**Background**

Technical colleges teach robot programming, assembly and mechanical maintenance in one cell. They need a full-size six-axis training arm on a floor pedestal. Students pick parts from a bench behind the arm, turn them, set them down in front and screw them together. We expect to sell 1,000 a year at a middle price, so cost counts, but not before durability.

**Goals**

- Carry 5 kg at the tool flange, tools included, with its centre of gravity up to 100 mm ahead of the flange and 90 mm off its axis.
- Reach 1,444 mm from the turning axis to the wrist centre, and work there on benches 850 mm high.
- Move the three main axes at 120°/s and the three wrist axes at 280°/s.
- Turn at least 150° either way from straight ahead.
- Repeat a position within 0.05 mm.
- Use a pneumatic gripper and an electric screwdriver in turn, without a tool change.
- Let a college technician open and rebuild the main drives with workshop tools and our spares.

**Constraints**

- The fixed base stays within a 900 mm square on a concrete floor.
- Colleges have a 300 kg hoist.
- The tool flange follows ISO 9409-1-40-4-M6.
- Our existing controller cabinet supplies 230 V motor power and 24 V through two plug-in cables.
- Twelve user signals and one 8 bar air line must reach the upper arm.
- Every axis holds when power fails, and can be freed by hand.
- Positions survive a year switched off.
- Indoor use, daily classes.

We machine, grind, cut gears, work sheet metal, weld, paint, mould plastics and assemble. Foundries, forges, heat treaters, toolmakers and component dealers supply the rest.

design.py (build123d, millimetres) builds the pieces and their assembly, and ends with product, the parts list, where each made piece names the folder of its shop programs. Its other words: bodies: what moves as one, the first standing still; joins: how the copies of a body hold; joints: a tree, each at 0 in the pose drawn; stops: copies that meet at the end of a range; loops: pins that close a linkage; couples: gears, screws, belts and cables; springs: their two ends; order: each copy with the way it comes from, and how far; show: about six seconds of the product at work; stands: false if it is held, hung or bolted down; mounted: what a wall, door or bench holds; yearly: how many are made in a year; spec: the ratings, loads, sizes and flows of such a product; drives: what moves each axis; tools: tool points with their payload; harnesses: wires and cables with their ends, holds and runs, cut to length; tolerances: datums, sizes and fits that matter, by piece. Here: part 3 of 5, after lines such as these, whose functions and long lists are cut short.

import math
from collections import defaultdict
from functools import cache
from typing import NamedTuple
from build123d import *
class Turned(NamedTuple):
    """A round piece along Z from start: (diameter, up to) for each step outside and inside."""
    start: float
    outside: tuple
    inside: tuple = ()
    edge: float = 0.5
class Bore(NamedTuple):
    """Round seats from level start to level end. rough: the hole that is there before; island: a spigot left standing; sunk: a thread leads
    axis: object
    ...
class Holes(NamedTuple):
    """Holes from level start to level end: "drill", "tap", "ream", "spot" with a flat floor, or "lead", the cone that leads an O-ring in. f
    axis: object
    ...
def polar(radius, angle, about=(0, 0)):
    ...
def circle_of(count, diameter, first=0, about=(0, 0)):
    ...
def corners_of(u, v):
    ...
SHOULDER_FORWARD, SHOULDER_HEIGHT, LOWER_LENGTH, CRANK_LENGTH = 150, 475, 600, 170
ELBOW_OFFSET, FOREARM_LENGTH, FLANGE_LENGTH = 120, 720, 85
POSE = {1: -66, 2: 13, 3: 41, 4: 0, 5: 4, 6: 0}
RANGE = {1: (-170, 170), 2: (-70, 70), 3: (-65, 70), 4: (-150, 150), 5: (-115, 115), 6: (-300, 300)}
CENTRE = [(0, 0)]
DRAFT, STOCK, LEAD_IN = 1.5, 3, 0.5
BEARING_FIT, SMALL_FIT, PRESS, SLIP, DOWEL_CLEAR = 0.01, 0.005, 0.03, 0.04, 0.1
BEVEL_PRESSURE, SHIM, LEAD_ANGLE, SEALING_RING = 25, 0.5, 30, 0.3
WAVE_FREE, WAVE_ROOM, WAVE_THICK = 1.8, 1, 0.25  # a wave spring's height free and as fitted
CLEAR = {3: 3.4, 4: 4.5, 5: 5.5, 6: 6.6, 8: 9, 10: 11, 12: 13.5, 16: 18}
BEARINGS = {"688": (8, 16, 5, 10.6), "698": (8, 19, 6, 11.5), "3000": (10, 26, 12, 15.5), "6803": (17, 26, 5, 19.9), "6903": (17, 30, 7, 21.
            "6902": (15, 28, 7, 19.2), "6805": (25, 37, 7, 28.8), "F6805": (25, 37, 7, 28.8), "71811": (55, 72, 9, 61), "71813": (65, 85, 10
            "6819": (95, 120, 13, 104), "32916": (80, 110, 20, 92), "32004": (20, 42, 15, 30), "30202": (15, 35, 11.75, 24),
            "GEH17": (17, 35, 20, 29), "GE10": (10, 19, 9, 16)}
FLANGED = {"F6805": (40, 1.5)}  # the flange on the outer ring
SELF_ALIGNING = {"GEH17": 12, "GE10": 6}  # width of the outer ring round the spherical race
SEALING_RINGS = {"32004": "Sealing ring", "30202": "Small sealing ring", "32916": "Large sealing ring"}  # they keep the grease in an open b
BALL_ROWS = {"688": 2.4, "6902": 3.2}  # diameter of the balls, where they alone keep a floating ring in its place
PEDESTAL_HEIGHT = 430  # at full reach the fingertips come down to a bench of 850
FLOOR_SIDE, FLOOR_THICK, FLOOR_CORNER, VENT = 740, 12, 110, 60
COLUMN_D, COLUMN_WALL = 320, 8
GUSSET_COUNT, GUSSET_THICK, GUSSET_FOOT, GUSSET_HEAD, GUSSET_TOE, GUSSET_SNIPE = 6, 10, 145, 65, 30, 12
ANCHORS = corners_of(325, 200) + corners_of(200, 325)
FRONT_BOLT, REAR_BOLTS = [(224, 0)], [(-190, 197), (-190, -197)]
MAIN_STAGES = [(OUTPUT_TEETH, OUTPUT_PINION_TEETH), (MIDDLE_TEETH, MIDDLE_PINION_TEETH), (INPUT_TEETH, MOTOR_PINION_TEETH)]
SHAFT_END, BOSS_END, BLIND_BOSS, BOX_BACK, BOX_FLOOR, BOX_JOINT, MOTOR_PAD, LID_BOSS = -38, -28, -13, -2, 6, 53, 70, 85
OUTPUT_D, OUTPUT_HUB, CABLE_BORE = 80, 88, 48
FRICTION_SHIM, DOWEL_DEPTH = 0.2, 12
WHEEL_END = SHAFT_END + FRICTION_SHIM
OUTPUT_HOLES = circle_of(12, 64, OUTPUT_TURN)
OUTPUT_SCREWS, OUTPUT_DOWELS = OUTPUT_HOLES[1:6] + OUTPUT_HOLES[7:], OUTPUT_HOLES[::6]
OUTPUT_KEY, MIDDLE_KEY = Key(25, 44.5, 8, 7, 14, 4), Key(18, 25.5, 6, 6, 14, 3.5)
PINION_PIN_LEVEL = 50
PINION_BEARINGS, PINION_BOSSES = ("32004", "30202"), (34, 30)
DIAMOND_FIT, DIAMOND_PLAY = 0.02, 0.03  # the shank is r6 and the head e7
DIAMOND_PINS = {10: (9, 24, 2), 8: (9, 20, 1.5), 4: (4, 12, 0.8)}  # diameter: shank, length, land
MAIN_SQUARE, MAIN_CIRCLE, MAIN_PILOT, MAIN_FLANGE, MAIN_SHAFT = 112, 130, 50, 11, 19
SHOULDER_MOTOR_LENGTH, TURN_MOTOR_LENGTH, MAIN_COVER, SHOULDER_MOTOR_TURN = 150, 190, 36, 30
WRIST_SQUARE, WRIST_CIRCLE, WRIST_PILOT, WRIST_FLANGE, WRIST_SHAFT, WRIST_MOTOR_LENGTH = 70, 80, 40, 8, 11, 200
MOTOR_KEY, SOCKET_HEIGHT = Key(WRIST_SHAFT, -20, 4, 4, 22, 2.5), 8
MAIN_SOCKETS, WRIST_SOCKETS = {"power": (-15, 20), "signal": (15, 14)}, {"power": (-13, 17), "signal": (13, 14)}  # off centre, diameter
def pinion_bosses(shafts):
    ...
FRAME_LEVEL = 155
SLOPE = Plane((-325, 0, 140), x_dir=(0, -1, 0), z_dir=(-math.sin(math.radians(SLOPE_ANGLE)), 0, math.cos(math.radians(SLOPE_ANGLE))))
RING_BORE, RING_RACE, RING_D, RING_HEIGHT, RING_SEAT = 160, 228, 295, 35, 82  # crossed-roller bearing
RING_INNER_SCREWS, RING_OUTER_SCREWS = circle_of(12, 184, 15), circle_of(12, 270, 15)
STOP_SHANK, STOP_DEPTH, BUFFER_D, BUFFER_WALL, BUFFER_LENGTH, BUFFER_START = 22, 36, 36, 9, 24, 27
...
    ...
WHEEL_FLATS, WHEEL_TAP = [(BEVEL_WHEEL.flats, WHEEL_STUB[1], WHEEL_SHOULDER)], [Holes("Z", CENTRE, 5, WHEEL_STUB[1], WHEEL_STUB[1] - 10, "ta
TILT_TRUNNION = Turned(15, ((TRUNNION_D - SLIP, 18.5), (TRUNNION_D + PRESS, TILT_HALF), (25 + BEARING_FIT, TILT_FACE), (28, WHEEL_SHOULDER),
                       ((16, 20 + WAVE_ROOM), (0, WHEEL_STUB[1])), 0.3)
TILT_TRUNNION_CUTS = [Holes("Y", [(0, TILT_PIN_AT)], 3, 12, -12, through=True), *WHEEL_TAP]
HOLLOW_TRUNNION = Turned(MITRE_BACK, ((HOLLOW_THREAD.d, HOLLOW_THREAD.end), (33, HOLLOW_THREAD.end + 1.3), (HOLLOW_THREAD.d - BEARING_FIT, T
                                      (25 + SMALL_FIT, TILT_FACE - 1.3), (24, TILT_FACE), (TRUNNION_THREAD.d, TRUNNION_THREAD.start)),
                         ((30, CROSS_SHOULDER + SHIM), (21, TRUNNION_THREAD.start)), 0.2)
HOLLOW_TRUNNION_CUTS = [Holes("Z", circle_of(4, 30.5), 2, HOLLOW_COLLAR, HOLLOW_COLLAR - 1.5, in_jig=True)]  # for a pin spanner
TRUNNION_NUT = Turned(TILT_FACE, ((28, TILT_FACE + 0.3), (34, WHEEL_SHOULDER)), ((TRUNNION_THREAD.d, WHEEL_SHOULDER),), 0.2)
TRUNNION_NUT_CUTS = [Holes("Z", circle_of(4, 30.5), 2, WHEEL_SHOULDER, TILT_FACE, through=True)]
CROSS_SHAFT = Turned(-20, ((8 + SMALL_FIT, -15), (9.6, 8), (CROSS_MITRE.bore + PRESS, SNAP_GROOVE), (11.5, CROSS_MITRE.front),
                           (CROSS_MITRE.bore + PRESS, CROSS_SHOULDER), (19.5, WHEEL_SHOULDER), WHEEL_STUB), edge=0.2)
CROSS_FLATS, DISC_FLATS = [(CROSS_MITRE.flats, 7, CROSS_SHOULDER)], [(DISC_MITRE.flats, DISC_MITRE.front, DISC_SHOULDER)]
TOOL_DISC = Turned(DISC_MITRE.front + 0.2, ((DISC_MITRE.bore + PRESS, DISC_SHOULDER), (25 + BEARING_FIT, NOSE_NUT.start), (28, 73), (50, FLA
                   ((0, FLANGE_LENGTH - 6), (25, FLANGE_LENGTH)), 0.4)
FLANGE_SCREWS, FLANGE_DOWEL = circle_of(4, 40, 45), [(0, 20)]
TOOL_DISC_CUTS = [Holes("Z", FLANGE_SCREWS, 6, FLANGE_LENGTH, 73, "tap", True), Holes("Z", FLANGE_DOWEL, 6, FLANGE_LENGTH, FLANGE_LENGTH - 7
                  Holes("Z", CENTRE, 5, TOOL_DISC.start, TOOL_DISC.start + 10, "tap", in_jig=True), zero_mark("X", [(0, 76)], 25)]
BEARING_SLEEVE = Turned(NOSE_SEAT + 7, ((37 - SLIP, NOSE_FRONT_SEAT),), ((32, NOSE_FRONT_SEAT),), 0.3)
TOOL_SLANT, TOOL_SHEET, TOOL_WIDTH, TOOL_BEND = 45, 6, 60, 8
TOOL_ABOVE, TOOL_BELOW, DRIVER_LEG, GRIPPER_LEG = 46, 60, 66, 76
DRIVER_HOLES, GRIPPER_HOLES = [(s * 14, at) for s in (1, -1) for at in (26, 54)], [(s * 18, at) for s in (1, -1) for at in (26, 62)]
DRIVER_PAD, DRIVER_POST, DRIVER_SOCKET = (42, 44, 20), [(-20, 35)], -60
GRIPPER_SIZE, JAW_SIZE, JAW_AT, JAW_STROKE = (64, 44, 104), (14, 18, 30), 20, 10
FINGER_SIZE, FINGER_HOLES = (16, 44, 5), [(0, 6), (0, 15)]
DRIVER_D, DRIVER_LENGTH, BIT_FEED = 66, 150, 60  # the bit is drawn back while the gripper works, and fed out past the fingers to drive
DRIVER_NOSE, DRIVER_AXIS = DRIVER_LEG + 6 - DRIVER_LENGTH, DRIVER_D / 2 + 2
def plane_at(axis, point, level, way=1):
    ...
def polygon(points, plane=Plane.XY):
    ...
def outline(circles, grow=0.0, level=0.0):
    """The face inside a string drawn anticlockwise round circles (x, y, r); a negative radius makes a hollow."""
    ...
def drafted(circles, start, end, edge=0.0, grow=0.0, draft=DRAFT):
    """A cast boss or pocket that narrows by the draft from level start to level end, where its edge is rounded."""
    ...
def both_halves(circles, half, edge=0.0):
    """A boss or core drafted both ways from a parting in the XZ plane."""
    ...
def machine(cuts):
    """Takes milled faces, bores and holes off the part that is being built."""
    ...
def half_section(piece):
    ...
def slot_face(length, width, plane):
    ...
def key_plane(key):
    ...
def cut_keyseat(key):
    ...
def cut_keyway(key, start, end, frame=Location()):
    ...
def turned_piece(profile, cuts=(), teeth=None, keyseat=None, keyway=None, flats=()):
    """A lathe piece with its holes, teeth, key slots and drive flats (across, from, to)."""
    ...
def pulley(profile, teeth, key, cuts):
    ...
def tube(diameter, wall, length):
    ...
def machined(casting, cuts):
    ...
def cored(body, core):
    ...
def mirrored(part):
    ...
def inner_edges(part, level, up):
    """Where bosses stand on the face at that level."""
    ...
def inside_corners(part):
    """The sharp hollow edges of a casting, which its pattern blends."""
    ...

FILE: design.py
# ================================================================ Shoulder

def housing_body():
    parting = BOX_JOINT + STOCK
    with BuildPart() as piece:
        add(drafted(SHOULDER_OUTLINE, parting, BOX_BACK, 6))
        for point in LID_SCREWS[:1] + LID_SCREWS[2:]:
            add(drafted([(*point, SCREW_BOSS_R)], parting, 24, 6))
        add(drafted([(0, SPRING_ANCHOR, 17), (0, 90, 22)], parting, BOX_BACK, 2))
        add(drafted(LIFTING_BOSS, parting, 19, 2))
        add(drafted([(0, 0, 69)], 0, BOSS_END - STOCK, 2))
        add(drafted([(0, 0, 42), pinion_bosses(SHOULDER_SHAFTS)[-1]], 0, BLIND_BOSS, 4))
        add(drafted([(*ARM_STOPS[0], 21)], parting, BLIND_BOSS, 2))
        add(drafted([(*ARM_STOPS[1], 19)], 0, BLIND_BOSS, 2))
        fillet(inside_corners(piece.part), 3)
        add(drafted([(0, 0, 47)], BOSS_END - STOCK, BOX_FLOOR), mode=Mode.SUBTRACT)
    return piece.part


def housing_core():
    with BuildPart() as piece:
        add(drafted(SHOULDER_ROOM, BOX_JOINT + STOCK, BOX_FLOOR, 2))
        add(drafted([(*ARM_STOPS[1], 17), (*polar(35, 140, ARM_STOPS[1]), 17)], 0, 33, 3), mode=Mode.SUBTRACT)  # the rear stop pin's buttress
    return piece.part


@cache
def make_right_housing():
    return machined(cored(housing_body(), housing_core()), HOUSING_CUTS)


def make_left_housing():
    return mirrored(make_right_housing())


def lid_casting():
    parting = BOX_JOINT - STOCK
    with BuildPart() as piece:
        add(drafted(SHOULDER_OUTLINE, parting, LID_FACE, 5))
        add(drafted([(0, 0, CAP_D / 2 + 1)], LID_FACE - 1, LID_BOSS + STOCK))
        fillet(inner_edges(piece.part, LID_FACE, 1), 8)
        for point in LID_SCREWS:
            add(drafted([(*point, SCREW_BOSS_R)], parting, LID_SCREW_BOSS, 2))
        add(drafted([(0, 0, 30), (*SHOULDER_SHAFTS[3], 73)], LID_FACE - 6, MOTOR_PAD + STOCK, 2))
        fillet(inside_corners(piece.part), 3)
        add(drafted([(0, 0, 47)], LID_BOSS + STOCK, parting), mode=Mode.SUBTRACT)
        add(drafted([(*SHOULDER_SHAFTS[3], MAIN_PILOT / 2 - STOCK)], MOTOR_PAD + STOCK, parting), mode=Mode.SUBTRACT)
    return piece.part


@cache
def make_right_lid():
    return machined(lid_casting(), LID_CUTS)


def make_left_lid():
    return mirrored(make_right_lid())


def make_shoulder_cap():
    return turned_piece(SHOULDER_CAP, CAP_CUTS)


def make_bearing_carrier():
    return turned_piece(CARRIER, CARRIER_CUTS)


# ================================================================ Lower arm, crank, rod and springs

def arm_section(z, rear, front, half, r=ARM_CORNER, wall=0):
    """A rounded box whose front and rear walls are crowned for draft."""
    crown = 1.5
    circles = [(front - r, 0, r), (front - r - crown, half - r, r), (rear + r + crown, half - r, r),
               (rear + r, 0, r), (rear + r + crown, r - half, r), (front - r - crown, r - half, r)]
    return outline(circles, -wall, z)


def lower_arm_body():
    with BuildPart() as piece:
        loft([arm_section(*row) for row in ARM_ROWS])
        add(both_halves([(0, 0, ROOT_R + 2)], CHEEK_FACE + STOCK, 4))
        add(both_halves([(*ELBOW[0], HEAD_R + 1)], HEAD_HALF + 2, 3))
        fillet(inside_corners(piece.part), 5)
        add(both_halves(CHEEK_SHIELD, SHIELD_HALF, 4))
        fillet([edge for edge in inside_corners(piece.part) if edge.center().Z > ROOT_R + 5], 3)
        add(Plane.XZ * drafted([(0, 0, 50)], CHEEK_FACE + STOCK, ROOT_GAP_HALF - 1), mode=Mode.SUBTRACT)
    return piece.part


def lower_arm_core():
    """The hollow of the arm, with the prints that reach out at root, head and hand hole."""
    with BuildPart() as piece:
        loft([arm_section(*row, wall=ARM_WALL) for row in HOLLOW_ROWS])
        add(Plane.YZ * drafted([(-ROD_SIDE, BUMPER_LEVEL, 23)], BUMPER_SEAT - 2, BUMPER_SEAT + 9, draft=30), mode=Mode.SUBTRACT)
        for opening in ARM_OPENINGS:
            add(both_halves(*opening))
        with BuildSketch(Plane.YZ), Locations((0, HAND_HOLE_Z)):
            Ellipse(*HAND_HOLE)
        extrude(amount=-65)
    return piece.part


def make_lower_arm():
    return machined(cored(lower_arm_body(), lower_arm_core()), ARM_CUTS)


def make_elbow_cup():
    return turned_piece(ELBOW_CUP)


def make_crank_stop():
    return turned_piece(CRANK_STOP)


def crank_casting():
    with BuildPart() as piece:
        add(drafted([(0, 0, CRANK_HUB_R + 3), (*CRANK_END[0], CRANK_END_R)], CRANK_INNER - STOCK, CRANK_OUTER, 2))
        add(drafted([(0, 0, CRANK_HUB_R)], CRANK_OUTER - 4, CHEEK_FACE + STOCK))
        add(drafted([(*CRANK_END[0], 18)], CRANK_OUTER - 4, CRANK_BOSS + STOCK))
        fillet(inside_corners(piece.part), 2)
        add(drafted([(0, 0, 22)], CHEEK_FACE + STOCK, CRANK_INNER - STOCK), mode=Mode.SUBTRACT)
    return piece.part


def make_crank():
    return machined(crank_casting(), CRANK_CUTS)


def make_crank_pin():
    return turned_piece(CRANK_PIN, CRANK_PIN_CUTS)


def make_lever_pin():
    return turned_piece(LEVER_PIN, LEVER_PIN_CUTS)


def make_lever_sleeve():
    return turned_piece(LEVER_SLEEVE)


def make_rod_tube():
    return tube(ROD_D, ROD_WALL, LOWER_LENGTH - 2 * EYE_NECK)


def rod_eye_casting():
    spigot_r, end = ROD_D / 2 - ROD_WALL - 0.2, EYE_NECK + EYE_SPIGOT
    with BuildPart() as piece:
        Cylinder(EYE_R, 2 * EYE_HALF, rotation=(0, 0, 180))
        fillet(piece.edges().filter_by(GeomType.CIRCLE), 1)
        revolve(polygon([(19, 0), (19, 8), (27, 8.5), (EYE_NECK - 6, 11), (EYE_NECK - 2, ROD_D / 2), (EYE_NECK, ROD_D / 2), (EYE_NECK, spigot_r),
                         (end - 1, spigot_r), (end, spigot_r - 1), (end, 0)]), Axis.X)
        Hole(15)
    return piece.part


def make_rod_eye():
    return machined(rod_eye_casting(), ROD_EYE_CUTS)


def spring_eye_hollow():
    mouth = PLUG_END + 20
    with BuildPart() as piece:
        revolve(polygon([(PLUG_CONE + 14, 0), (PLUG_CONE + 14, 8), (PLUG_CONE + 22, 14), (mouth, 15), (mouth, 0)]), Axis.X)
        with Locations((mouth, 0)):
            Box(mouth - PLUG_STEP - 1, INNER_SLEEVE[0], HOOK_SLOT, align=(Align.MAX, Align.CENTER, Align.CENTER))
    return piece.part


def spring_eye_casting():
    outer_r, outer_seat, inner_seat = OUTER_SLEEVE[0] / 2, *(d / 2 - wall - 0.1 for d, wall, _ in (OUTER_SLEEVE, INNER_SLEEVE))
    coil_r = SPRING_OUTER / 2 - SPRING_WIRE - 2
    with BuildPart() as piece:
        extrude(outline([(0, 0, SPRING_EYE_R), (PLUG_CONE + 12, 0, SPRING_EYE_R + 1)]), SPRING_EYE_HALF, both=True)
        revolve(polygon([(PLUG_CONE, 0), (PLUG_CONE, 9), (PLUG_SHOULDER - 9, outer_r), (PLUG_SHOULDER, outer_r), (PLUG_SHOULDER, outer_seat),
                         (PLUG_STEP, outer_seat), (PLUG_STEP, inner_seat), (PLUG_SEAT, inner_seat), (PLUG_SEAT, coil_r),
                         (PLUG_END - 1, coil_r), (PLUG_END, coil_r - 1), (PLUG_END, 0)]), Axis.X)
        add(spring_eye_hollow(), mode=Mode.SUBTRACT)
        Hole(8)
    return piece.part


def make_spring_eye():
    return machined(spring_eye_casting(), SPRING_EYE_CUTS)


def make_outer_sleeve():
    return machined(tube(*OUTER_SLEEVE), OUTER_SLEEVE_CUTS)


def make_inner_sleeve():
    return tube(*INNER_SLEEVE)


def spring_span(angle):
    """Pivot to pivot, with axis 2 at that angle."""
    return math.dist(polar(LOWER_LENGTH, angle), (SPRING_ANCHOR, 0))


def make_balance_spring():
    # The room of the coil and its hooks; a stretching tool holds it at this length while it is fitted
    return tube(SPRING_OUTER, SPRING_WIRE, spring_span(POSE[2]) - 2 * PLUG_SEAT)


def make_anchor_spacer():
    return turned_piece(ANCHOR_SPACER)


# ================================================================ Upper arm

def upper_arm_cheek():
    """One ear of the elbow, running forward into a gusset and back into the rod's lever."""
    parting, slope = CASE_JOINT - STOCK, math.tan(math.radians(1))
    tail = -CRANK_LENGTH - LEVER_R
    rear, front = (parting - tail) * slope, (BARREL_END - parting) * slope
    with BuildPart() as piece:
        with BuildSketch(Plane.YZ):
            Polygon((-ELBOW_OFFSET - EAR_R - 4, parting), (-ELBOW_OFFSET - LEVER_R, tail), (-ELBOW_OFFSET + LEVER_R, tail),
                    (-ELBOW_OFFSET + LEVER_R + 4, parting), (-2, parting), (-6, BARREL_END - 4), (-20, BARREL_END - 4),
                    (-ELBOW_OFFSET - EAR_R, 26), align=None)
            fillet(vertices().group_by(Axis.Y)[0], LEVER_R - 4)
            fillet(vertices().sort_by_distance((-ELBOW_OFFSET - EAR_R, 26, 0))[0], EAR_R)
        extrude(amount=EAR_OUTER + 1)
        extrude(polygon([(EAR_INNER, parting), (EAR_INNER + rear, tail - 1), (EAR_OUTER - rear, tail - 1), (EAR_OUTER, parting),
                         (EAR_OUTER - 3, 50), (BARREL_R - 6, BARREL_END), (EAR_INNER + front, BARREL_END)], Plane.XZ), 200, both=True, mode=Mode.INTERSECT)
    return piece.part


def upper_arm_body():
    parting = CASE_JOINT - STOCK
    with BuildPart() as piece:
        add(upper_arm_cheek())
        mirror(about=Plane.YZ)
        add(drafted([(0, 0, BARREL_R)], parting, BARREL_END + STOCK, draft=1.1))
        add(drafted(CASE_OUTLINE, parting, CASE_FRONT, 6))
    return piece.part


def upper_arm_core():
    with BuildPart() as piece:
        add(drafted(CASE_ROOM, CASE_JOINT - STOCK, CASE_FLOOR, 2))
        add(drafted([(0, 0, 33)], CASE_FLOOR - 1, BARREL_END + 30, draft=1.1))
        add(drafted(COVER_RELIEF, CASE_JOINT - STOCK, CASE_JOINT + 2))
    return piece.part


def make_upper_arm():
    return machined(cored(upper_arm_body(), upper_arm_core()), UPPER_CUTS)


def make_elbow_pin():
    return turned_piece(ELBOW_PIN, ELBOW_PIN_CUTS)


def gear_cover_casting():
    return drafted(BRACKET_OUTLINE, COVER_BACK - STOCK, CASE_JOINT + STOCK)


def make_gear_cover():
    return machined(gear_cover_casting(), COVER_CUTS)


def motor_bracket_body():
    parting = COVER_BACK + STOCK
    with BuildPart() as piece:
        add(drafted(BRACKET_OUTLINE, parting, BRACKET_BACK - STOCK))
        add(drafted(SERVICE_EAR, parting, EAR_BACK - 2, 1.5))
        fillet(inside_corners(piece.part), 3)
    return piece.part


def motor_bracket_core():
    return drafted(BELT_ROOM, COVER_BACK + STOCK, BRACKET_FLOOR, 2)

def make_motor_bracket():
    return machined(cored(motor_bracket_body(), motor_bracket_core()), BRACKET_CUTS)


def make_belt_hatch():
    with BuildPart() as piece:
        with BuildSketch():
            with Locations((0, HATCH_LEVEL)):
                RectangleRounded(*HATCH_SIZE[:2], 4)
            with Locations(HATCH_SCREWS):
                Circle(CLEAR[4] / 2, mode=Mode.SUBTRACT)
        extrude(amount=HATCH_SIZE[2])
    return piece.part


def make_forearm_spindle():
    return turned_piece(SPINDLE, SPINDLE_CUTS)


def make_forearm_tube():
    return turned_piece(FOREARM_TUBE, TUBE_CUTS)


def make_tube_gear():
    return turned_piece(TUBE_GEAR, TUBE_GEAR_CUTS, TUBE_TEETH)


def make_idler_pinion():
    return turned_piece(IDLER_PINION, teeth=IDLER_PINION_TEETH, keyseat=IDLER_KEY)


def make_idler_wheel():
    return turned_piece(IDLER_WHEEL, teeth=IDLER_TEETH, keyway=IDLER_KEY)


def make_roll_pinion():
    with BuildPart() as piece:
        add(turned_piece(ROLL_PINION, ROLL_PINION_CUTS, ROLL_PINION_TEETH))
        cut_keyway(MOTOR_KEY, ROLL_PINION.start, ROLL_KEYWAY_END)
    return piece.part


def make_tilt_pulley():
    return pulley(TILT_PULLEY, LARGE_PULLEY[5], PULLEY_KEYS[5], TILT_PULLEY_CUTS)


def make_disc_pulley():
    return pulley(DISC_PULLEY, LARGE_PULLEY[6], PULLEY_KEYS[6], DISC_PULLEY_CUTS)


def make_motor_pulley():
    return pulley(MOTOR_PULLEY, SMALL_PULLEY, MOTOR_KEY, MOTOR_PULLEY_CUTS)


def seal_lead():
    """The cone that leads the seals onto the tilt shaft, as (radius, z)."""
    (seat, _), (land, _) = TILT_SHAFT.outside[:2]
    return [(seat / 2, LEAD_START), (land / 2, LEAD_START + LEAD_LENGTH)]


def make_tilt_shaft():
    low, high = seal_lead()
    with BuildPart() as piece:
        revolve(half_section(TILT_SHAFT), Axis.Z)
        revolve(polygon([low, high, (TILT_SHAFT_D, high[1]), (TILT_SHAFT_D, low[1])], Plane.XZ), Axis.Z, mode=Mode.SUBTRACT)
        cut_keyseat(PULLEY_KEYS[5])
    return piece.part


def make_disc_shaft():
    with BuildPart() as piece:
        revolve(half_section(DISC_SHAFT), Axis.Z)
        for key in (PULLEY_KEYS[6], DISC_GEAR_KEY):
            cut_keyseat(key)
    return piece.part


# ================================================================ Wrist

def fork_casting():
    back, r, corner_r = WRIST_JOINT - 1, TUBE_D / 2, 60
    with BuildPart() as piece:
        revolve(polygon([(0, back), (r, back), (r, FORK_FLANGE), (corner_r, FORK_WAIST), (corner_r, r), (0, r)], Plane.XZ), Axis.Z)
        with BuildSketch(Plane.YZ):
            Polygon((-r - 1, back), (r + 1, back), (r + 1, FORK_FLANGE), (FORK_R, FORK_WAIST), (FORK_R, 0),
                    (-FORK_R, 0), (-FORK_R, FORK_WAIST), (-r - 1, FORK_FLANGE), align=None)
            Circle(FORK_R)
        extrude(amount=corner_r, both=True, mode=Mode.INTERSECT)
        plan = [(r + 1, back), (r + 1, FORK_FLANGE), (FORK_HALF, FORK_WAIST), (FORK_HALF, r)]
        extrude(polygon(plan + [(-x, z) for x, z in plan[::-1]], Plane.XZ), corner_r, both=True, mode=Mode.INTERSECT)
        gap = [(8, FORK_ROOT), (FORK_CHANNEL, FORK_ROOT - 9), (FORK_CHANNEL, FORK_FLANGE + 10), (FORK_CHANNEL + 10, FORK_FLANGE), (60, FORK_FLANGE), (60, 60)]
        extrude(polygon(gap + [(-y, z) for y, z in gap[::-1]], Plane.YZ), FORK_GAP, both=True, mode=Mode.SUBTRACT)
        with Locations(SIDE_SHAFTS):
            add(Solid.revolve(polygon(PINION_HOOD, Plane.XZ), 360, Axis.Z))
    return piece.part


def make_wrist_fork():
    return machined(fork_casting(), FORK_CUTS)


def make_side_cover():
    with BuildPart() as piece:
        with BuildSketch():
            add(outline([(0, 0, SIDE_COVER_R), (8 - SIDE_COVER_R, SIDE_COVER_BACK + 8, 8), (SIDE_COVER_R - 8, SIDE_COVER_BACK + 8, 8)]))
            Circle(SIDE_PLUG / 2, mode=Mode.SUBTRACT)
            with Locations(SIDE_SCREWS):
                Circle(CLEAR[3] / 2, mode=Mode.SUBTRACT)
        extrude(amount=SIDE_COVER_THICK)
    return piece.part


def tilt_housing_casting():
    with BuildPart() as piece:
        with BuildSketch(Plane.YZ):
            with BuildLine():
                heel = CenterArc((0, 0), NOSE_R, -75, 75) @ 0
                Polyline((NOSE_R, 0), (NOSE_R, NOSE_END + 1), (0, NOSE_END + 1), (0, heel.Y), heel)
            make_face()
        revolve(axis=Axis.Z)
        Cylinder(TILT_BOSS / 2, 2 * TILT_HALF + 4, rotation=(0, 90, 0))
        fillet(inside_corners(piece.part), 2)
    return piece.part


def make_tilt_housing():
    with BuildPart() as piece:
        add(tilt_housing_casting())
        machine([*TILT_CUTS, Bore("Z", CENTRE, NOSE_THREAD.d, NOSE_THREAD.start, NOSE_THREAD.end),
                 Bore("X", CENTRE, HOLLOW_SOCKET.d, -HOLLOW_SOCKET.start, -HOLLOW_SOCKET.end)])
        cut_keyway(TRUNNION_KEY, 0, TILT_HALF, Rot(0, 90, 0))
    return piece.part


def make_nose_nut():
    return turned_piece(NOSE_NUT, flats=NOSE_NUT_FLATS)


def make_wrist_plate():
    return turned_piece(WRIST_PLATE, WRIST_PLATE_CUTS)


def make_tilt_shaft_gear():
    return turned_piece(TILT_SHAFT_GEAR, teeth=SHAFT_TEETH)


def make_disc_shaft_gear():
    return turned_piece(DISC_SHAFT_GEAR, teeth=DISC_SHAFT_TEETH, keyway=DISC_GEAR_KEY)


def make_side_gear():
    return turned_piece(SIDE_GEAR, SIDE_GEAR_CUTS, SIDE_TEETH, keyway=SIDE_KEY)


def make_pinion_spacer():
    return turned_piece(PINION_SPACER)


def make_pinion_nut():
    return turned_piece(PINION_NUT, PINION_NUT_CUTS)


def make_tilt_trunnion():
    return turned_piece(TILT_TRUNNION, TILT_TRUNNION_CUTS, keyseat=TRUNNION_KEY, flats=WHEEL_FLATS)


def make_hollow_trunnion():
    return turned_piece(HOLLOW_TRUNNION, HOLLOW_TRUNNION_CUTS)


def make_trunnion_nut():
    return turned_piece(TRUNNION_NUT, TRUNNION_NUT_CUTS)


def make_cross_shaft():
    return turned_piece(CROSS_SHAFT, WHEEL_TAP, flats=WHEEL_FLATS + CROSS_FLATS)


def make_tool_disc():
    return turned_piece(TOOL_DISC, TOOL_DISC_CUTS, flats=DISC_FLATS)


def make_bearing_sleeve():
    return turned_piece(BEARING_SLEEVE)


# ================================================================ Tool

def tool_leg(upper):
    """The front face of a leg of the tool bracket, from the end of its bend: Y runs up, Z forward."""
    radius = TOOL_BEND + TOOL_SHEET if upper else -TOOL_BEND
    return Pos(0, TOOL_ABOVE if upper else -TOOL_BELOW, TOOL_SHEET - radius) * Rot(-TOOL_SLANT, 0, 0) * Pos(0, 0, radius)


def make_tool_bracket():
    upper, lower = tool_leg(True), tool_leg(False)
    top, upper_bend, lower_bend, bottom = ((p.position.Y, p.position.Z) for p in (upper * Pos(0, DRIVER_LEG), upper, lower, lower * Pos(0, -GRIPPER_LEG)))
    with BuildLine() as front:
        Line(bottom, lower_bend)
        RadiusArc(lower_bend, (-TOOL_BELOW, TOOL_SHEET), -TOOL_BEND)
        Line((-TOOL_BELOW, TOOL_SHEET), (TOOL_ABOVE, TOOL_SHEET))
        RadiusArc((TOOL_ABOVE, TOOL_SHEET), upper_bend, TOOL_BEND + TOOL_SHEET)
        Line(upper_bend, top)
    with BuildPart() as piece:
        extrude(Plane.YZ * Face(front.wire().offset_2d(TOOL_SHEET, side=Side.RIGHT)), TOOL_WIDTH / 2, both=True)
        with Locations(FLANGE_SCREWS):
            Hole(CLEAR[6] / 2, TOOL_SHEET + 1)
        with Locations(FLANGE_DOWEL):
            Hole((6 + DOWEL_CLEAR) / 2, TOOL_SHEET + 1)
        with Locations([upper * Pos(x, y) for x, y in DRIVER_HOLES] + [lower * Pos(x, -y) for x, y in GRIPPER_HOLES]):
            Hole(CLEAR[5] / 2, TOOL_SHEET + 1)
    return piece.part


def make_finger():
    width, length, thick = FINGER_SIZE
    with BuildPart() as piece:
        with BuildSketch():
            RectangleRounded(width, length, 3, align=(Align.CENTER, Align.MIN))
            with Locations(FINGER_HOLES):
                Circle(CLEAR[4] / 2, mode=Mode.SUBTRACT)
        extrude(amount=thick)
    return piece.part


# ================================================================ Bought parts, to their catalogue sizes

BOTTOM = (Align.CENTER, Align.CENTER, Align.MIN)
SOCKET_HEADS = {3: (5.5, 2.5), 4: (7, 3), 5: (8.5, 4), 6: (10, 5), 8: (13, 6), 10: (16, 8), 12: (18, 10)}  # head, key


def hexagon(across, level):
    return polygon(circle_of(6, across / math.cos(math.pi / 6)), Plane.XY.offset(level))


def plain(start, *outside, bore=0, edge=0):
    return half_section(Turned(start, outside, ((bore, outside[-1][1]),), edge))


def cap_screw(d, length):
    head, key = SOCKET_HEADS[d]
    with BuildPart() as piece:
        revolve(plain(-length, (d, 0), (head, d), edge=0.3), Axis.Z)
        extrude(hexagon(key, d), -0.55 * d, mode=Mode.SUBTRACT)
    return piece.part


def button_screw(d, length):
    with BuildPart() as piece:
        revolve(polygon([(0, -length), (d / 2, -length), (d / 2, 0), (0.95 * d, 0), (0.86 * d, 0.22 * d), (0.4 * d, 0.55 * d), (0, 0.55 * d)], Plane.XZ), Axis.Z)
        extrude(hexagon(0.62 * d, 0.55 * d), -0.35 * d, mode=Mode.SUBTRACT)
    return piece.part


def set_screw(d, length):
    with BuildPart() as piece:
        revolve(plain(-length, (d, 0), edge=0.45), Axis.Z)
        extrude(hexagon(d / 2, 0), -2, mode=Mode.SUBTRACT)
    return piece.part


def hex_part(across, height, stud=None, bore=None):
    """A nut, bolt or spacer: the hexagon stands on z = 0; stud and bore are (diameter, length)."""
    with BuildPart() as piece:
        extrude(hexagon(across, 0), height)
        if stud:
            revolve(plain(-stud[1], (stud[0], 0)), Axis.Z)
        if bore:
            revolve(plain(height - bore[1], (bore[0], height)), Axis.Z, mode=Mode.SUBTRACT)
    return piece.part


def dowel(d, length):
    return turned_piece(Turned(0, ((d, length),), edge=d / 10))


def diamond_pin(d):
    """A round shank, a neck, and a head that is relieved to two lands on the Y axis."""
    shank, length, land = DIAMOND_PINS[d]
    head, neck = d - DIAMOND_PLAY, d / 8
    with BuildPart() as piece:
        revolve(half_section(Turned(0, ((d + DIAMOND_FIT, shank), (d - 3 * neck, shank + neck), (head, length)), edge=d / 10)), Axis.Z)
        with BuildSketch(Plane.XY.offset(shank + neck / 2)):
            Polygon((d / 2 - neck, 0), (land / 2, -head / 2), (d, -head / 2), (d, head / 2), (land / 2, head / 2), align=None)
            mirror(about=Plane.YZ)
        extrude(amount=length, mode=Mode.SUBTRACT)
    return piece.part


def washer(bore, outside, thick):
    return tube(outside, (outside - bore) / 2, thick)


def make_friction_shim():
    with BuildPart() as piece:
        with BuildSketch():
            Circle(OUTPUT_D / 2 - 1)
            Circle(CABLE_BORE / 2 + 1, mode=Mode.SUBTRACT)
            with Locations(OUTPUT_HOLES):
                Circle(CLEAR[8] / 2, mode=Mode.SUBTRACT)
        extrude(amount=FRICTION_SHIM)
    return piece.part


def sealing_ring(name):
    bore, outside, *_ = BEARINGS[name]
    return washer(bore + 0.1, outside - 1, SEALING_RING)


def wave_spring(bore, outside):
    rise, crest = WAVE_ROOM - WAVE_THICK, (bore + outside) / 4
    with BuildLine(Plane.XZ) as wave:
        Spline(*[(k * crest, rise * (k % 2)) for k in range(-2, 3)], tangents=((1, 0), (1, 0)))
    with BuildPart() as piece:
        add(Solid.extrude(Face.extrude(Pos(0, -outside) * wave.edge(), (0, 2 * outside, 0)), (0, 0, WAVE_THICK)))
        revolve(plain(-1, (outside, 3), bore=bore), Axis.Z, mode=Mode.INTERSECT)
    return piece.part


def snap_ring(bore, outside, thick):
    with BuildPart() as piece:
        revolve(plain(0, (outside, thick), bore=bore).rotate(Axis.Z, 10), Axis.Z, 340)
    return piece.part


def parallel_key(key):
    with BuildPart() as piece:
        extrude(slot_face(key.length, key.width, Plane.XY), key.height)
    return piece.part


def inner_ring(name):
    bore, outside, width, ring = BEARINGS[name]
    with BuildPart() as piece:
        revolve(plain(0, (ring + (name in SELF_ALIGNING), width), bore=bore), Axis.Z)
        if name in SELF_ALIGNING:
            with Locations((0, 0, width / 2)):
                Sphere(ring / 2, mode=Mode.INTERSECT)
        if name in BALL_ROWS:
            with Locations((0, 0, width / 2)):
                Torus((bore + outside) / 4, BALL_ROWS[name] / 2 + 0.05, mode=Mode.SUBTRACT)
    return piece.part


def outer_ring(name):
    bore, outside, width, ring = BEARINGS[name]
    narrower = (width - SELF_ALIGNING.get(name, width)) / 2
    with BuildPart() as piece:
        revolve(plain(narrower, (outside, width - narrower), edge=0.3), Axis.Z)
        if name in FLANGED:
            revolve(plain(width - FLANGED[name][1], (FLANGED[name][0], width)), Axis.Z)
        with Locations((0, 0, width / 2)):
            if name in SELF_ALIGNING:
                Sphere(ring / 2 + 0.05, mode=Mode.SUBTRACT)
            else:
                Hole(ring / 2 + 0.05)
            if name in BALL_ROWS:
                Torus((bore + outside) / 4, BALL_ROWS[name] / 2)
    return piece.part


def lip_seal(shaft, outside, width):
    # As fitted; free, the lip is 1 smaller and the outside 0.3 larger
    r, wall = shaft / 2, (outside - shaft) / 8
    with BuildPart() as piece:
        revolve(polygon([(r + wall, 0), (outside / 2, 0), (outside / 2, width), (outside / 2 - wall, width), (outside / 2 - wall, wall),
                         (r + 2 * wall, wall), (r + wall, 0.9 * width), (r, 0.8 * width), (r, 0.65 * width)], Plane.XZ), Axis.Z)
    return piece.part


def o_ring(bore, cord):
    with BuildPart() as piece:
        Torus((bore + cord) / 2, cord / 2)
    return piece.part


def make_anchor_stud():
    # Only the part above the floor; 125 more are bonded into the concrete
    return turned_piece(Turned(-55, ((16, 0),), edge=1))


def make_cover_plug():
    return turned_piece(Turned(-1.2, ((SIDE_PLUG + 0.8, 0), (SIDE_PLUG - 0.2, SIDE_COVER_THICK), (SIDE_PLUG + 6, SIDE_COVER_THICK + 2)),
                               ((SIDE_PLUG - 2, SIDE_COVER_THICK + 1), (0, SIDE_COVER_THICK + 2)), 0.4))


def make_grommet():
    top = BRIDGE_THICK + 4
    return turned_piece(Turned(-3, ((LINER_BORE - 0.2, 0), (GROMMET_HOLE + 0.4, BRIDGE_THICK), (GROMMET_HOLE + 8, top)), ((GROMMET_BORE, top),), 1))


def make_bumper():
    return turned_piece(Turned(-8, ((8, 0), BUMPER_SIZE), edge=1))


def make_oil_plug():
    with BuildPart() as piece:
        revolve(plain(-8, (OIL_THREAD, 0), (17, 3), edge=0.3), Axis.Z)
        extrude(hexagon(6, 3), -5, mode=Mode.SUBTRACT)
    return piece.part


def make_breather_plug():
    with BuildPart() as piece:
        extrude(hexagon(14, 1.5), 6)
        revolve(half_section(Turned(-8, ((OIL_THREAD, 0), (17, 1.5), (10, 14), (13, 20)), ((5, 17), (0, 20)), 0.3)), Axis.Z)
        machine([Holes("X", [(0, 12)], 2, 5, -5, through=True)])
    return piece.part


def make_grease_nipple():
    with BuildPart() as piece:
        extrude(hexagon(7, 0), 3)
        revolve(plain(-5.5, (6, 0), (4.5, 6), (6.5, 10), edge=0.8), Axis.Z)
        Hole(1)
    return piece.part


def make_main_bearing_inner():
    return turned_piece(Turned(0, ((RING_RACE, RING_HEIGHT),), ((RING_BORE, RING_HEIGHT),)),
                        [Holes("Z", RING_INNER_SCREWS, CLEAR[10], 0, RING_HEIGHT, through=True), Holes("Z", RING_INNER_SCREWS, 17.5, 0, 12, "spot")])


def make_main_bearing_outer():
    return turned_piece(Turned(0, ((RING_D, RING_HEIGHT),), ((RING_RACE + 0.1, RING_HEIGHT),)), [Holes("Z", RING_OUTER_SCREWS, 10, 0, 24, "spot")])


def rotor_steps(shaft, square, length):
    """Shaft, magnets, brake disc and resolver of a servo motor, as (diameter, up to)."""
    return ((shaft, 20), (round(0.5 * square), length - 62), (shaft, length - 48), (round(0.65 * square), length - 42),
            (shaft, length - 26), (round(0.3 * square), length - 12))


def rotor_room(shaft, square, length):
    steps = rotor_steps(shaft, square, length)
    return plain(-10, *[(d + 0.1, end - 1) if d == shaft else (d + 1, end + 1) for d, end in steps])


def main_motor(length):
    half = MAIN_SQUARE / 2
    with BuildPart() as piece:
        with BuildSketch():
            RectangleRounded(MAIN_SQUARE, MAIN_SQUARE, 12)
            with Locations(circle_of(4, MAIN_CIRCLE, 45)):
                Circle(CLEAR[8] / 2, mode=Mode.SUBTRACT)
        extrude(amount=length)
        fillet(piece.faces().sort_by(Axis.Z)[-1].outer_wire().edges(), 3)
        with BuildSketch(Plane.XY.offset(MAIN_FLANGE)):
            Rectangle(MAIN_SQUARE + 2, MAIN_SQUARE + 2)
            Rectangle(MAIN_SQUARE - 4, MAIN_SQUARE - 4, mode=Mode.SUBTRACT)
        extrude(amount=length - MAIN_FLANGE - MAIN_COVER, mode=Mode.SUBTRACT)
        with BuildSketch(Plane.XY.offset(MAIN_FLANGE)), Locations(corners_of(half, half)):
            RectangleRounded(34, 34, 7)
        extrude(amount=length, mode=Mode.SUBTRACT)
        revolve(plain(-7, (MAIN_PILOT - SLIP, -5), (MAIN_PILOT - 3, -2), (MAIN_PILOT - SLIP, 0)), Axis.Z)
        for aside, d in MAIN_SOCKETS.values():
            with Locations(plane_at("X", (aside, length - MAIN_COVER / 2), -half, -1)):
                Cylinder(d / 2, SOCKET_HEIGHT, align=BOTTOM)
        revolve(plain(length - 1, (78, length + 2), edge=1), Axis.Z)  # the resolver's cap and its screws
        with Locations(Plane.XY.offset(length + 2)), Locations(circle_of(4, 66, 45)):
            Cylinder(3.5, 2, align=BOTTOM)
        revolve(rotor_room(MAIN_SHAFT, MAIN_SQUARE, SHOULDER_MOTOR_LENGTH), Axis.Z, mode=Mode.SUBTRACT)
    return piece.part


def make_main_rotor():
    steps = rotor_steps(MAIN_SHAFT, MAIN_SQUARE, SHOULDER_MOTOR_LENGTH)
    return turned_piece(Turned(-30, steps, ((12, -6), (0, steps[-1][1])), 0.3), [Holes("X", [(0, PINION_PIN_LEVEL - MOTOR_PAD)], 4, 10, -10, through=True)])


def make_wrist_motor():
    half = WRIST_SQUARE / 2
    with BuildPart() as piece:
        with BuildSketch():
            RectangleRounded(WRIST_SQUARE, WRIST_SQUARE, 6)
            with Locations(circle_of(4, WRIST_CIRCLE, 45)):
                SlotCenterToCenter(2 * BELT_TRAVEL, CLEAR[5], rotation=90, mode=Mode.SUBTRACT)
        extrude(amount=WRIST_MOTOR_LENGTH)
        chamfer(piece.faces().sort_by(Axis.Z)[-1].outer_wire().edges(), 1.5)
        with BuildSketch(Plane.XY.offset(WRIST_FLANGE)), Locations(corners_of(half, half)):
            RectangleRounded(27, 27, 5)
        extrude(amount=WRIST_MOTOR_LENGTH, mode=Mode.SUBTRACT)
        with BuildSketch(Plane.XY.offset(WRIST_MOTOR_LENGTH - 40)):  # seam of the resolver's cover
            Rectangle(WRIST_SQUARE + 2, WRIST_SQUARE + 2)
            Rectangle(WRIST_SQUARE - 2, WRIST_SQUARE - 2, mode=Mode.SUBTRACT)
        extrude(amount=1.5, mode=Mode.SUBTRACT)
        revolve(plain(-3, (WRIST_PILOT - SLIP, 1)), Axis.Z)
        for aside, d in WRIST_SOCKETS.values():
            with Locations((aside, 0, WRIST_MOTOR_LENGTH)):
                Cylinder(d / 2, SOCKET_HEIGHT, align=BOTTOM)
        revolve(rotor_room(WRIST_SHAFT, WRIST_SQUARE, WRIST_MOTOR_LENGTH), Axis.Z, mode=Mode.SUBTRACT)
    return piece.part


def make_wrist_rotor():
    steps = rotor_steps(WRIST_SHAFT, WRIST_SQUARE, WRIST_MOTOR_LENGTH)
    return turned_piece(Turned(-38, ((WRIST_SHAFT + BEARING_FIT, steps[0][1]), *steps[1:]), edge=0.3), keyseat=MOTOR_KEY)


def belt(axis):
    # The belt's back, without its teeth
    wheels = [(0, 0, pulley_diameter(LARGE_PULLEY[axis]) / 2), (BELT_CENTRES[axis], 0, pulley_diameter(SMALL_PULLEY) / 2)]
    with BuildPart() as piece:
        extrude(outline(wheels, BELT_BACK), BELT_WIDTH)
        extrude(outline(wheels, 0.03), BELT_WIDTH, mode=Mode.SUBTRACT)
    return piece.part


def panel_socket(earth_rail=False):
    with BuildPart() as piece:
        with BuildSketch():
            RectangleRounded(43, 93, 4)
            with Locations(SOCKET_SCREWS):
                Circle(CLEAR[4] / 2, mode=Mode.SUBTRACT)
        extrude(amount=4)
        with BuildSketch():
            RectangleRounded(43, 73, 6)
        extrude(amount=28)
        with BuildSketch(Plane.XY.offset(28)):
            RectangleRounded(*SOCKET_WINDOW, 3)
        extrude(amount=-14, mode=Mode.SUBTRACT)
        with BuildSketch():
            RectangleRounded(SOCKET_WINDOW[0] - 1, SOCKET_WINDOW[1] - 1, 3)
        extrude(amount=-SOCKET_DEPTH)
        if earth_rail:
            with Locations((EARTH_RAIL_AT, 0, -SOCKET_DEPTH - EARTH_RAIL[2])):
                Box(*EARTH_RAIL, align=BOTTOM)
    return piece.part


def bulkhead(thread, bore):
    """A feed-through socket or air union for a panel: its hexagon bears on z = 0 and a nut holds it from behind."""
    with BuildPart() as piece:
        extrude(hexagon(thread + 3, 0), 4)
        revolve(plain(-BULKHEAD_DEPTH, (thread, 0), (12, 14), edge=0.4), Axis.Z)
        revolve(plain(5, (bore, 14)), Axis.Z, mode=Mode.SUBTRACT)
    return piece.part


def make_brake_button():
    """The button lies sunk in its guard ring."""
    return turned_piece(Turned(-BUTTON_DEPTH, ((14, -BULKHEAD_DEPTH), (USER_THREAD, 0), (22, 10)), ((0, 6), (17, 10))))


def make_battery():
    return turned_piece(Turned(-CELL_LENGTH / 2, ((CELL_D, CELL_LENGTH / 2 - 1.5), (9, CELL_LENGTH / 2))))


def make_battery_box():
    length, width, height = BATTERY_BOX
    with BuildPart() as piece:
        with BuildSketch():
            RectangleRounded(length, width, 4)
        extrude(amount=height)
        with BuildSketch(Plane.XY.offset(BATTERY_WALL)):
            RectangleRounded(CELL_LENGTH + 6, CELL_D + 1.5, 2)
        extrude(amount=height, mode=Mode.SUBTRACT)
        with Locations(*[plane_at("X", (0, BATTERY_WALL + CELL_D / 2), way * CELL_LENGTH / 2, way) for way in (1, -1)]):
            Cylinder(4, 3, align=BOTTOM)  # the sprung contacts, as pressed
        with BuildSketch(), Locations(BATTERY_OUTLET):
            Circle(OUTLET_D / 2)
        extrude(amount=-OUTLET_LENGTH)
        machine([Holes("Z", BATTERY_SCREWS, 3, 0, 8, "spot"), Holes("Z", BATTERY_SCREWS, 3, height, height - 8, "spot")])
    return piece.part


def make_battery_lid():
    with BuildPart() as piece:
        with BuildSketch():
            RectangleRounded(*BATTERY_BOX[:2], 4)
            with Locations(BATTERY_SCREWS):
                Circle(CLEAR[3] / 2, mode=Mode.SUBTRACT)
        extrude(amount=BATTERY_WALL)
    return piece.part


def make_brake_sign():
    with BuildPart() as piece:
        with BuildSketch():
            RectangleRounded(*SIGN_SIZE[:2], 2)
        extrude(amount=SIGN_SIZE[2])
    return piece.part


def make_gripper():
    """Its back lies on z = 0, and it hangs down along -Y."""
    width, thick, length = GRIPPER_SIZE
    with BuildPart() as piece:
        Box(width, length, thick, align=(Align.CENTER, Align.MAX, Align.MIN))
        chamfer(piece.edges().filter_by(Axis.Y), 3)
        with Locations(*[(side * (JAW_AT - JAW_STROKE / 2), 5 - length, thick / 2) for side in (1, -1)]):
            Box(JAW_SIZE[0] + JAW_STROKE, 10.1, JAW_SIZE[1] + 0.1, mode=Mode.SUBTRACT)
            with Locations((0, 2.5)):
                Box(JAW_SIZE[0] + JAW_STROKE, 5.1, JAW_SIZE[1] + 8.1, mode=Mode.SUBTRACT)
        machine([Holes("Z", [(x, -y) for x, y in GRIPPER_HOLES], 5, 0, 12, "spot")])
    return piece.part


def make_jaw():
    width, thick, length = JAW_SIZE
    with BuildPart() as piece:
        with Locations((0, 10)):
            Box(width, length, thick, align=(Align.CENTER, Align.MAX, Align.CENTER))
            Box(width, 5, thick + 8, align=(Align.CENTER, Align.MAX, Align.CENTER))
        machine([Holes("X", [(-1 - y, 0) for _, y in FINGER_HOLES], 4, width / 2, -3, "spot")])
    return piece.part

def make_screwdriver():
    """Its mounting pad lies on z = 0, and the bit points along -Y."""
    r, nose, top = DRIVER_D / 2, DRIVER_NOSE, DRIVER_NOSE + DRIVER_LENGTH
    plane, axis = Plane.XY.offset(DRIVER_AXIS), Axis((0, 0, DRIVER_AXIS), (0, 1, 0))
    with BuildPart() as piece:
        revolve(polygon([(0, top + SOCKET_HEIGHT), (8, top + SOCKET_HEIGHT), (8, top), (r - 8, top), (r, top - 8), (r, nose + 8), (r - 8, nose),
                         (16, nose), (16, nose - 70), (10, nose - 80), (9.05, nose - 80), (9.05, nose - 5 - BIT_FEED), (11.05, nose - 5 - BIT_FEED),
                         (11.05, nose), (0, nose)], plane), axis)
        with Locations((0, 40)):
            Box(*DRIVER_PAD, align=BOTTOM)
        with Locations(plane_at("X", (DRIVER_SOCKET, DRIVER_AXIS), 0)):
            Cylinder(6, r + SOCKET_HEIGHT, align=BOTTOM)
        machine([Holes("Z", DRIVER_HOLES, 5, 0, 12, "spot"), Holes("X", DRIVER_POST, 6, r, r - 12, "spot")])
    return piece.part


def make_driver_bit():
    """The screwdriver's quill with its bit, from the collar that ends its feed."""
    with BuildPart() as piece:
        revolve(polygon([(0, 0), (11, 0), (11, 5), (9, 5), (9, 105), (3, 105), (3, 135), (0, 140)], Plane.XZ), Axis.Z)
    return piece.part


# ================================================================ Where the links stand

FLOOR = Location()
FOOT = Pos(0, 0, PEDESTAL_HEIGHT) * Rot(0, 0, 180)
FRAME = FOOT * Rot(0, 0, POSE[1])
TURN_BOX = FRAME * Pos(0, 0, FRAME_LEVEL)
GUIDE = TURN_BOX * Rot(0, 0, LINER_TURN)
SHOULDER = FRAME * Pos(SHOULDER_FORWARD, 0, SHOULDER_HEIGHT)
LOWER = SHOULDER * Rot(0, POSE[2], 0)
CRANK = SHOULDER * Rot(0, POSE[3], 0)
ROD = CRANK * Pos(-CRANK_LENGTH, -ROD_SIDE, 0) * Rot(0, POSE[2] - POSE[3], 0)
UPPER = LOWER * Pos(0, 0, LOWER_LENGTH) * Rot(0, POSE[3] - POSE[2], 0)
SPINE = UPPER * Pos(0, 0, ELBOW_OFFSET) * Plane.YZ.location
WRIST = SPINE * Pos(0, 0, FOREARM_LENGTH)
TILT = WRIST * Rot(POSE[5], 0, 0)
FLANGE = TILT * Pos(0, 0, FLANGE_LENGTH)
GRIPPER, DRIVER = FLANGE * tool_leg(False), FLANGE * tool_leg(True)
PANEL = FOOT * SLOPE.location
LEFT, RIGHT = Plane((0, 0, 0), x_dir=(-1, 0, 0), z_dir=(0, 1, 0)).location, Plane.XZ.location
OUTWARD = {side: Plane((0, 0, 0), x_dir=(0, side, 0), z_dir=(side, 0, 0)).location for side in (1, -1)}
FLIP = Rot(180, 0, 0)
BOARD = PANEL * Pos(*BOARD_CENTRE, -BOARD_STANDOFF) * FLIP

PLACES, BODIES = defaultdict(list), defaultdict(list)
JOINS, JOINTS, COUPLES, LOOPS, SPRINGS, MOTORS, JAWS = [], [], [], [], [], {}, {}


def at(frame, x=0, y=0, z=0):
    return [round(v, 4) for v in (frame * Pos(x, y, z)).position]


def along(frame, x=0, y=0, z=0):
    return [round(v, 7) for v in ((frame * Pos(x, y, z)).position - frame.position).normalized()]


def shifted(frame, x=0, y=0, z=0):
    return [round(v, 5) for v in (frame * Pos(x, y, z)).position - frame.position]


def up(level, turn=0):
    return Pos(0, 0, level) * Rot(0, 0, turn)


def put(piece, body, place):
    """Places one more copy of a piece on a body, and gives the copy's name."""
    PLACES[piece].append(place)
    BODIES[body].append(f"{piece}-{len(PLACES[piece])}")
    return BODIES[body][-1]


def step(copies, frame, way=1, travel=150):
    """The copies come in along the frame's Z, from the side that way names."""
    return {"put": [copies] if isinstance(copies, str) else list(copies), "from": along(frame, z=way), "travel": travel}


def group(name, first, *steps):
    return {"group": name, "steps": [{"put": [first] if isinstance(first, str) else list(first)}, *steps]}


def fit(piece, body, frame, points, level, way=1, travel=60):
    """Screws, pins or plugs at points of the frame, put in from the side that way names."""
    return step([put(piece, body, frame * plane_at("Z", point, level, way).location) for point in points], frame, way, travel)


def join(kind, one, *others):
    JOINS.extend([other, one, kind] for other in others)


def pinned(piece, host, body, frame, points, level, way=1, travel=30):
    pins = fit(piece, body, frame, points, level, way, travel)
    join("press", host, *pins["put"])
    return pins


def body_of(copy):
    return next(body for body, copies in BODIES.items() if copy in copies)


def place_of(copy):
    piece, number = copy.rsplit("-", 1)
    return PLACES[piece][int(number) - 1]


def pressed(piece, host, place):
    copy = put(piece, body_of(host), place)
    join("press", host, copy)
    return copy


def bearing(name, place, shaft, housing, clamped=False, floating=False):
    """clamped: the inner ring is a slip fit, held end to end; floating: the outer ring slides against a wave spring."""
    inner = put(f"Inner ring {name}", body_of(shaft), place) if clamped else pressed(f"Inner ring {name}", shaft, place)
    return [inner, put(f"Outer ring {name}", body_of(housing), place) if floating else pressed(f"Outer ring {name}", housing, place)]


def clipped(piece, shaft, place):
    copy = put(piece, body_of(shaft), place)
    join("snap", shaft, copy)
    return copy


def hinge(name, on, moves, frame, **more):
    JOINTS.append({"name": name, "type": "hinge", "on": on, "moves": moves, "at": at(frame), "axis": along(frame, z=1), **more})


def main_axis(number, on, moves, frame, **more):
    hinge(f"axis {number}", on, moves, frame, range=[end - POSE[number] for end in RANGE[number]], **more)


def couple(follows, drive, ratio, follower, driver):
    COUPLES.append({"follows": follows, "drive": drive, "ratio": ratio, "between": [follower, driver]})


def meshed(turn, gear, centre, other, other_centre):
    """The turn at which the other gear's teeth fall into the gaps of this one."""
    line = math.degrees(math.atan2(other_centre[1] - centre[1], other_centre[0] - centre[0]))
    return (line + 180 + ((line - turn) * gear.teeth + 180) / other.teeth) % (360 / other.teeth)


def meshed_pair(name, first, first_place, second, second_place):
    """Two gears that are brought into mesh from the side."""
    return group(name, first, step(second, Plane(first_place.position, z_dir=second_place.position - first_place.position).location, 1, 60))


def keyed(piece, key, shaft, place):
    seat = place * key_plane(key).location
    return step(put(piece, body_of(shaft), seat), seat, 1, 30)


main_axis(1, "base", "frame", FOOT)
# The controller also keeps axes 2 and 3 within 65 degrees of each other, just short of two buffers; each has its own range here
main_axis(2, "frame", "lower arm", SHOULDER * LEFT, after={"axis 3": -POSE[3]})
main_axis(3, "frame", "crank", SHOULDER * LEFT, after={"axis 2": -POSE[2]})
hinge("elbow", "lower arm", "upper arm", UPPER * LEFT)
hinge("rod pivot", "crank", "rod", ROD * LEFT)
LOOPS.append({"between": ["rod", "upper arm"], "at": at(ROD, z=LOWER_LENGTH), "axis": along(ROD, y=1)})
main_axis(4, "upper arm", "forearm", SPINE * up(BARREL_END / 2))
# The wrist's ranges are those of the bare flange; the tool meets the forearm if axis 5 folds the screwdriver back by over 80 degrees
main_axis(5, "forearm", "tilt", WRIST * OUTWARD[1])
main_axis(6, "tilt", "flange", FLANGE)


# ================================================================ Sub-assemblies, each in its order of assembly

# Every screw gets thread locker, and every joint face of an oil or grease room liquid gasket

def pedestal():
    floor, column, top = put("Floor plate", "base", FLOOR), put("Column", "base", up(FLOOR_THICK)), put("Top plate", "base", FOOT)
    steps = [{"put": [floor]}, step(column, FLOOR), step(top, FLOOR)]
    join("weld", column, floor, top)  # MIG fillets
    for k in range(GUSSET_COUNT):
        radial = up(FLOOR_THICK, (k + 0.5) * 360 / GUSSET_COUNT)
        gusset = put("Gusset", "base", radial * Pos(COLUMN_D / 2, GUSSET_THICK / 2) * Plane.XZ.location)
        join("weld", gusset, floor, column, top)
        steps.append(step(gusset, radial * Plane.YZ.location, 1, 300))
    studs = fit("Anchor stud", "base", FLOOR, ANCHORS, 55)
    return [*steps, studs, fit("Washer M16", "base", FLOOR, ANCHORS, FLOOR_THICK), fit("Nut M16", "base", FLOOR, ANCHORS, FLOOR_THICK + 3),
            fit("Guide sleeve", "base", FOOT, REAR_BOLTS, 0)]


def gear_train(axis, box, shafts, housing, lid, output_body, turn, sense, greased=False):
    """Fills a housing with its three stages and closes the lid. sense: which way the output wheel turns in the box; greased: the lid's bearings."""
    names = [f"axis {axis}", *(f"{shaft} {axis}" for shaft in ("output pinion", "middle pinion", "rotor"))]
    turns = [turn]
    for k, (wheel, pinion) in enumerate(MAIN_STAGES):
        turns.append(meshed(turns[k], wheel, shafts[k], pinion, shafts[k + 1]))
    places = [box * Pos(*centre) * up(0, angle) for centre, angle in zip(shafts, turns)]
    wheels = [put(*item) for item in zip(("Output wheel", "Middle wheel", "Input wheel"), (output_body, *names[1:3]), places)]
    pinions = [put(*item) for item in zip(("Output pinion", "Middle pinion", "Motor pinion"), names[1:], places[1:])]
    for k, (wheel, pinion) in enumerate(MAIN_STAGES):
        hinge(names[k + 1], "frame", names[k + 1], places[k + 1] * up(pinion.end))
        couple(names[k + 1], names[k], -wheel.teeth / pinion.teeth * (1 if k else sense), pinions[k], wheels[k])
    # Tapered roller bearings come apart: the cups go into housing and lid, and the cones onto their shafts while these stand on an anvil
    back = [step(pressed("Output seal", housing, box * up(BOSS_END + 3)), box)]
    front, back_cones, front_cones = [step(pressed("Output seal", lid, box * up(LID_BOSS - 1) * FLIP), box, -1)], [], []
    for name, centre, shaft in zip(("32916", *PINION_BEARINGS), shafts, (wheels[0], *pinions)):
        (_, outside, width, _), seat, level = BEARINGS[name], box * Pos(*centre), BOX_JOINT + greased * SEALING_RING
        back_cone, back_cup = bearing(name, seat * up(BOX_FLOOR - width), shaft, housing)
        front_cone, front_cup = bearing(name, seat * up(level), shaft, lid)
        back.append(step(back_cup, box))
        front += [fit(f"Shim {outside}", "frame", seat, CENTRE, level + width + SHIM, -1), step(front_cup, box, -1)]
        retainer = [fit(SEALING_RINGS[name], body_of(shaft), seat, CENTRE, BOX_JOINT)] if greased else []
        back_cones.append(step(back_cone, box, -1))
        front_cones.append([*retainer, step(front_cone, box)])
    steps = [*back, group(f"output wheel {axis}", wheels[0], back_cones[0]), step(f"@output wheel {axis}", box)]
    for k, key_piece, key, way in ((2, "Key 6x6x14", MIDDLE_KEY, -1), (1, "Key 8x7x14", OUTPUT_KEY, 1)):
        join("press", pinions[k - 1], wheels[k])
        steps.append(group(names[k], pinions[k - 1], keyed(key_piece, key, pinions[k - 1], places[k]), step(wheels[k], box, way), back_cones[k], *front_cones[k]))
    # The middle wheel lies between the input wheel and a cone, so the two pinion shafts are meshed first and lowered as a pair
    steps += [meshed_pair(f"pinion shafts {axis}", f"@{names[2]}", places[2], f"@{names[1]}", places[1]), step(f"@pinion shafts {axis}", box)]
    return [*steps, *front_cones[0], group(f"lid {axis}", lid, *front), step(f"@lid {axis}", box)], wheels[0], (pinions[2], places[3])


def clocking_pin(d, host, body, frame, points, level, way=1):
    """A diamond pin at the second point, with its lands across the line to the dowel or spigot at the first."""
    (x0, y0), (x1, y1) = points
    return pinned(f"Diamond pin {d}", host, body, frame * Pos(x1, y1) * up(0, math.degrees(math.atan2(y1 - y0, x1 - x0))), CENTRE, level, way)


def pin_pair(d, host, body, frame, points, level, way=1):
    return [pinned(f"Dowel {d}x{DIAMOND_PINS[d][1]}", host, body, frame, points[:1], level, way), clocking_pin(d, host, body, frame, points, level, way)]


def output_face(wheel):
    body, place = body_of(wheel), place_of(wheel)
    return [pinned("Dowel 8x24", wheel, body, place, OUTPUT_DOWELS[:1], WHEEL_END + DOWEL_DEPTH, -1),
            clocking_pin(8, wheel, body, place, OUTPUT_DOWELS, WHEEL_END + DOWEL_DEPTH, -1), fit("Friction shim", body, place, CENTRE, WHEEL_END, -1)]


def main_drive(axis, piece, flange, pinion, pinion_place):
    """A main motor with its pinion, put in as one and screwed down."""
    motor, rotor = put(piece, "frame", flange), put("Main rotor", f"rotor {axis}", pinion_place * up(MOTOR_PAD))
    MOTORS[axis] = (motor, rotor, flange)
    join("press", rotor, pinion)
    across = pinion_place * up(PINION_PIN_LEVEL) * Plane.YZ.location
    return [group(f"motor {axis}", [motor, rotor], step(pinion, flange, -1), pinned("Dowel 4x18", pinion, f"rotor {axis}", across, CENTRE, -9),
                  step(put("Motor O-ring", "frame", flange * up(-3.5)), flange, -1)),
            step(f"@motor {axis}", flange), fit("Screw M8x20", "frame", flange, circle_of(4, MAIN_CIRCLE, 45), MAIN_FLANGE, travel=220)]


def stop_pin(host, place):
    pin = pressed("Stop pin", host, place)
    return [step(pin, place, 1, 60), step(pressed("Buffer", pin, place * up(BUFFER_START)), place, 1, 30)]
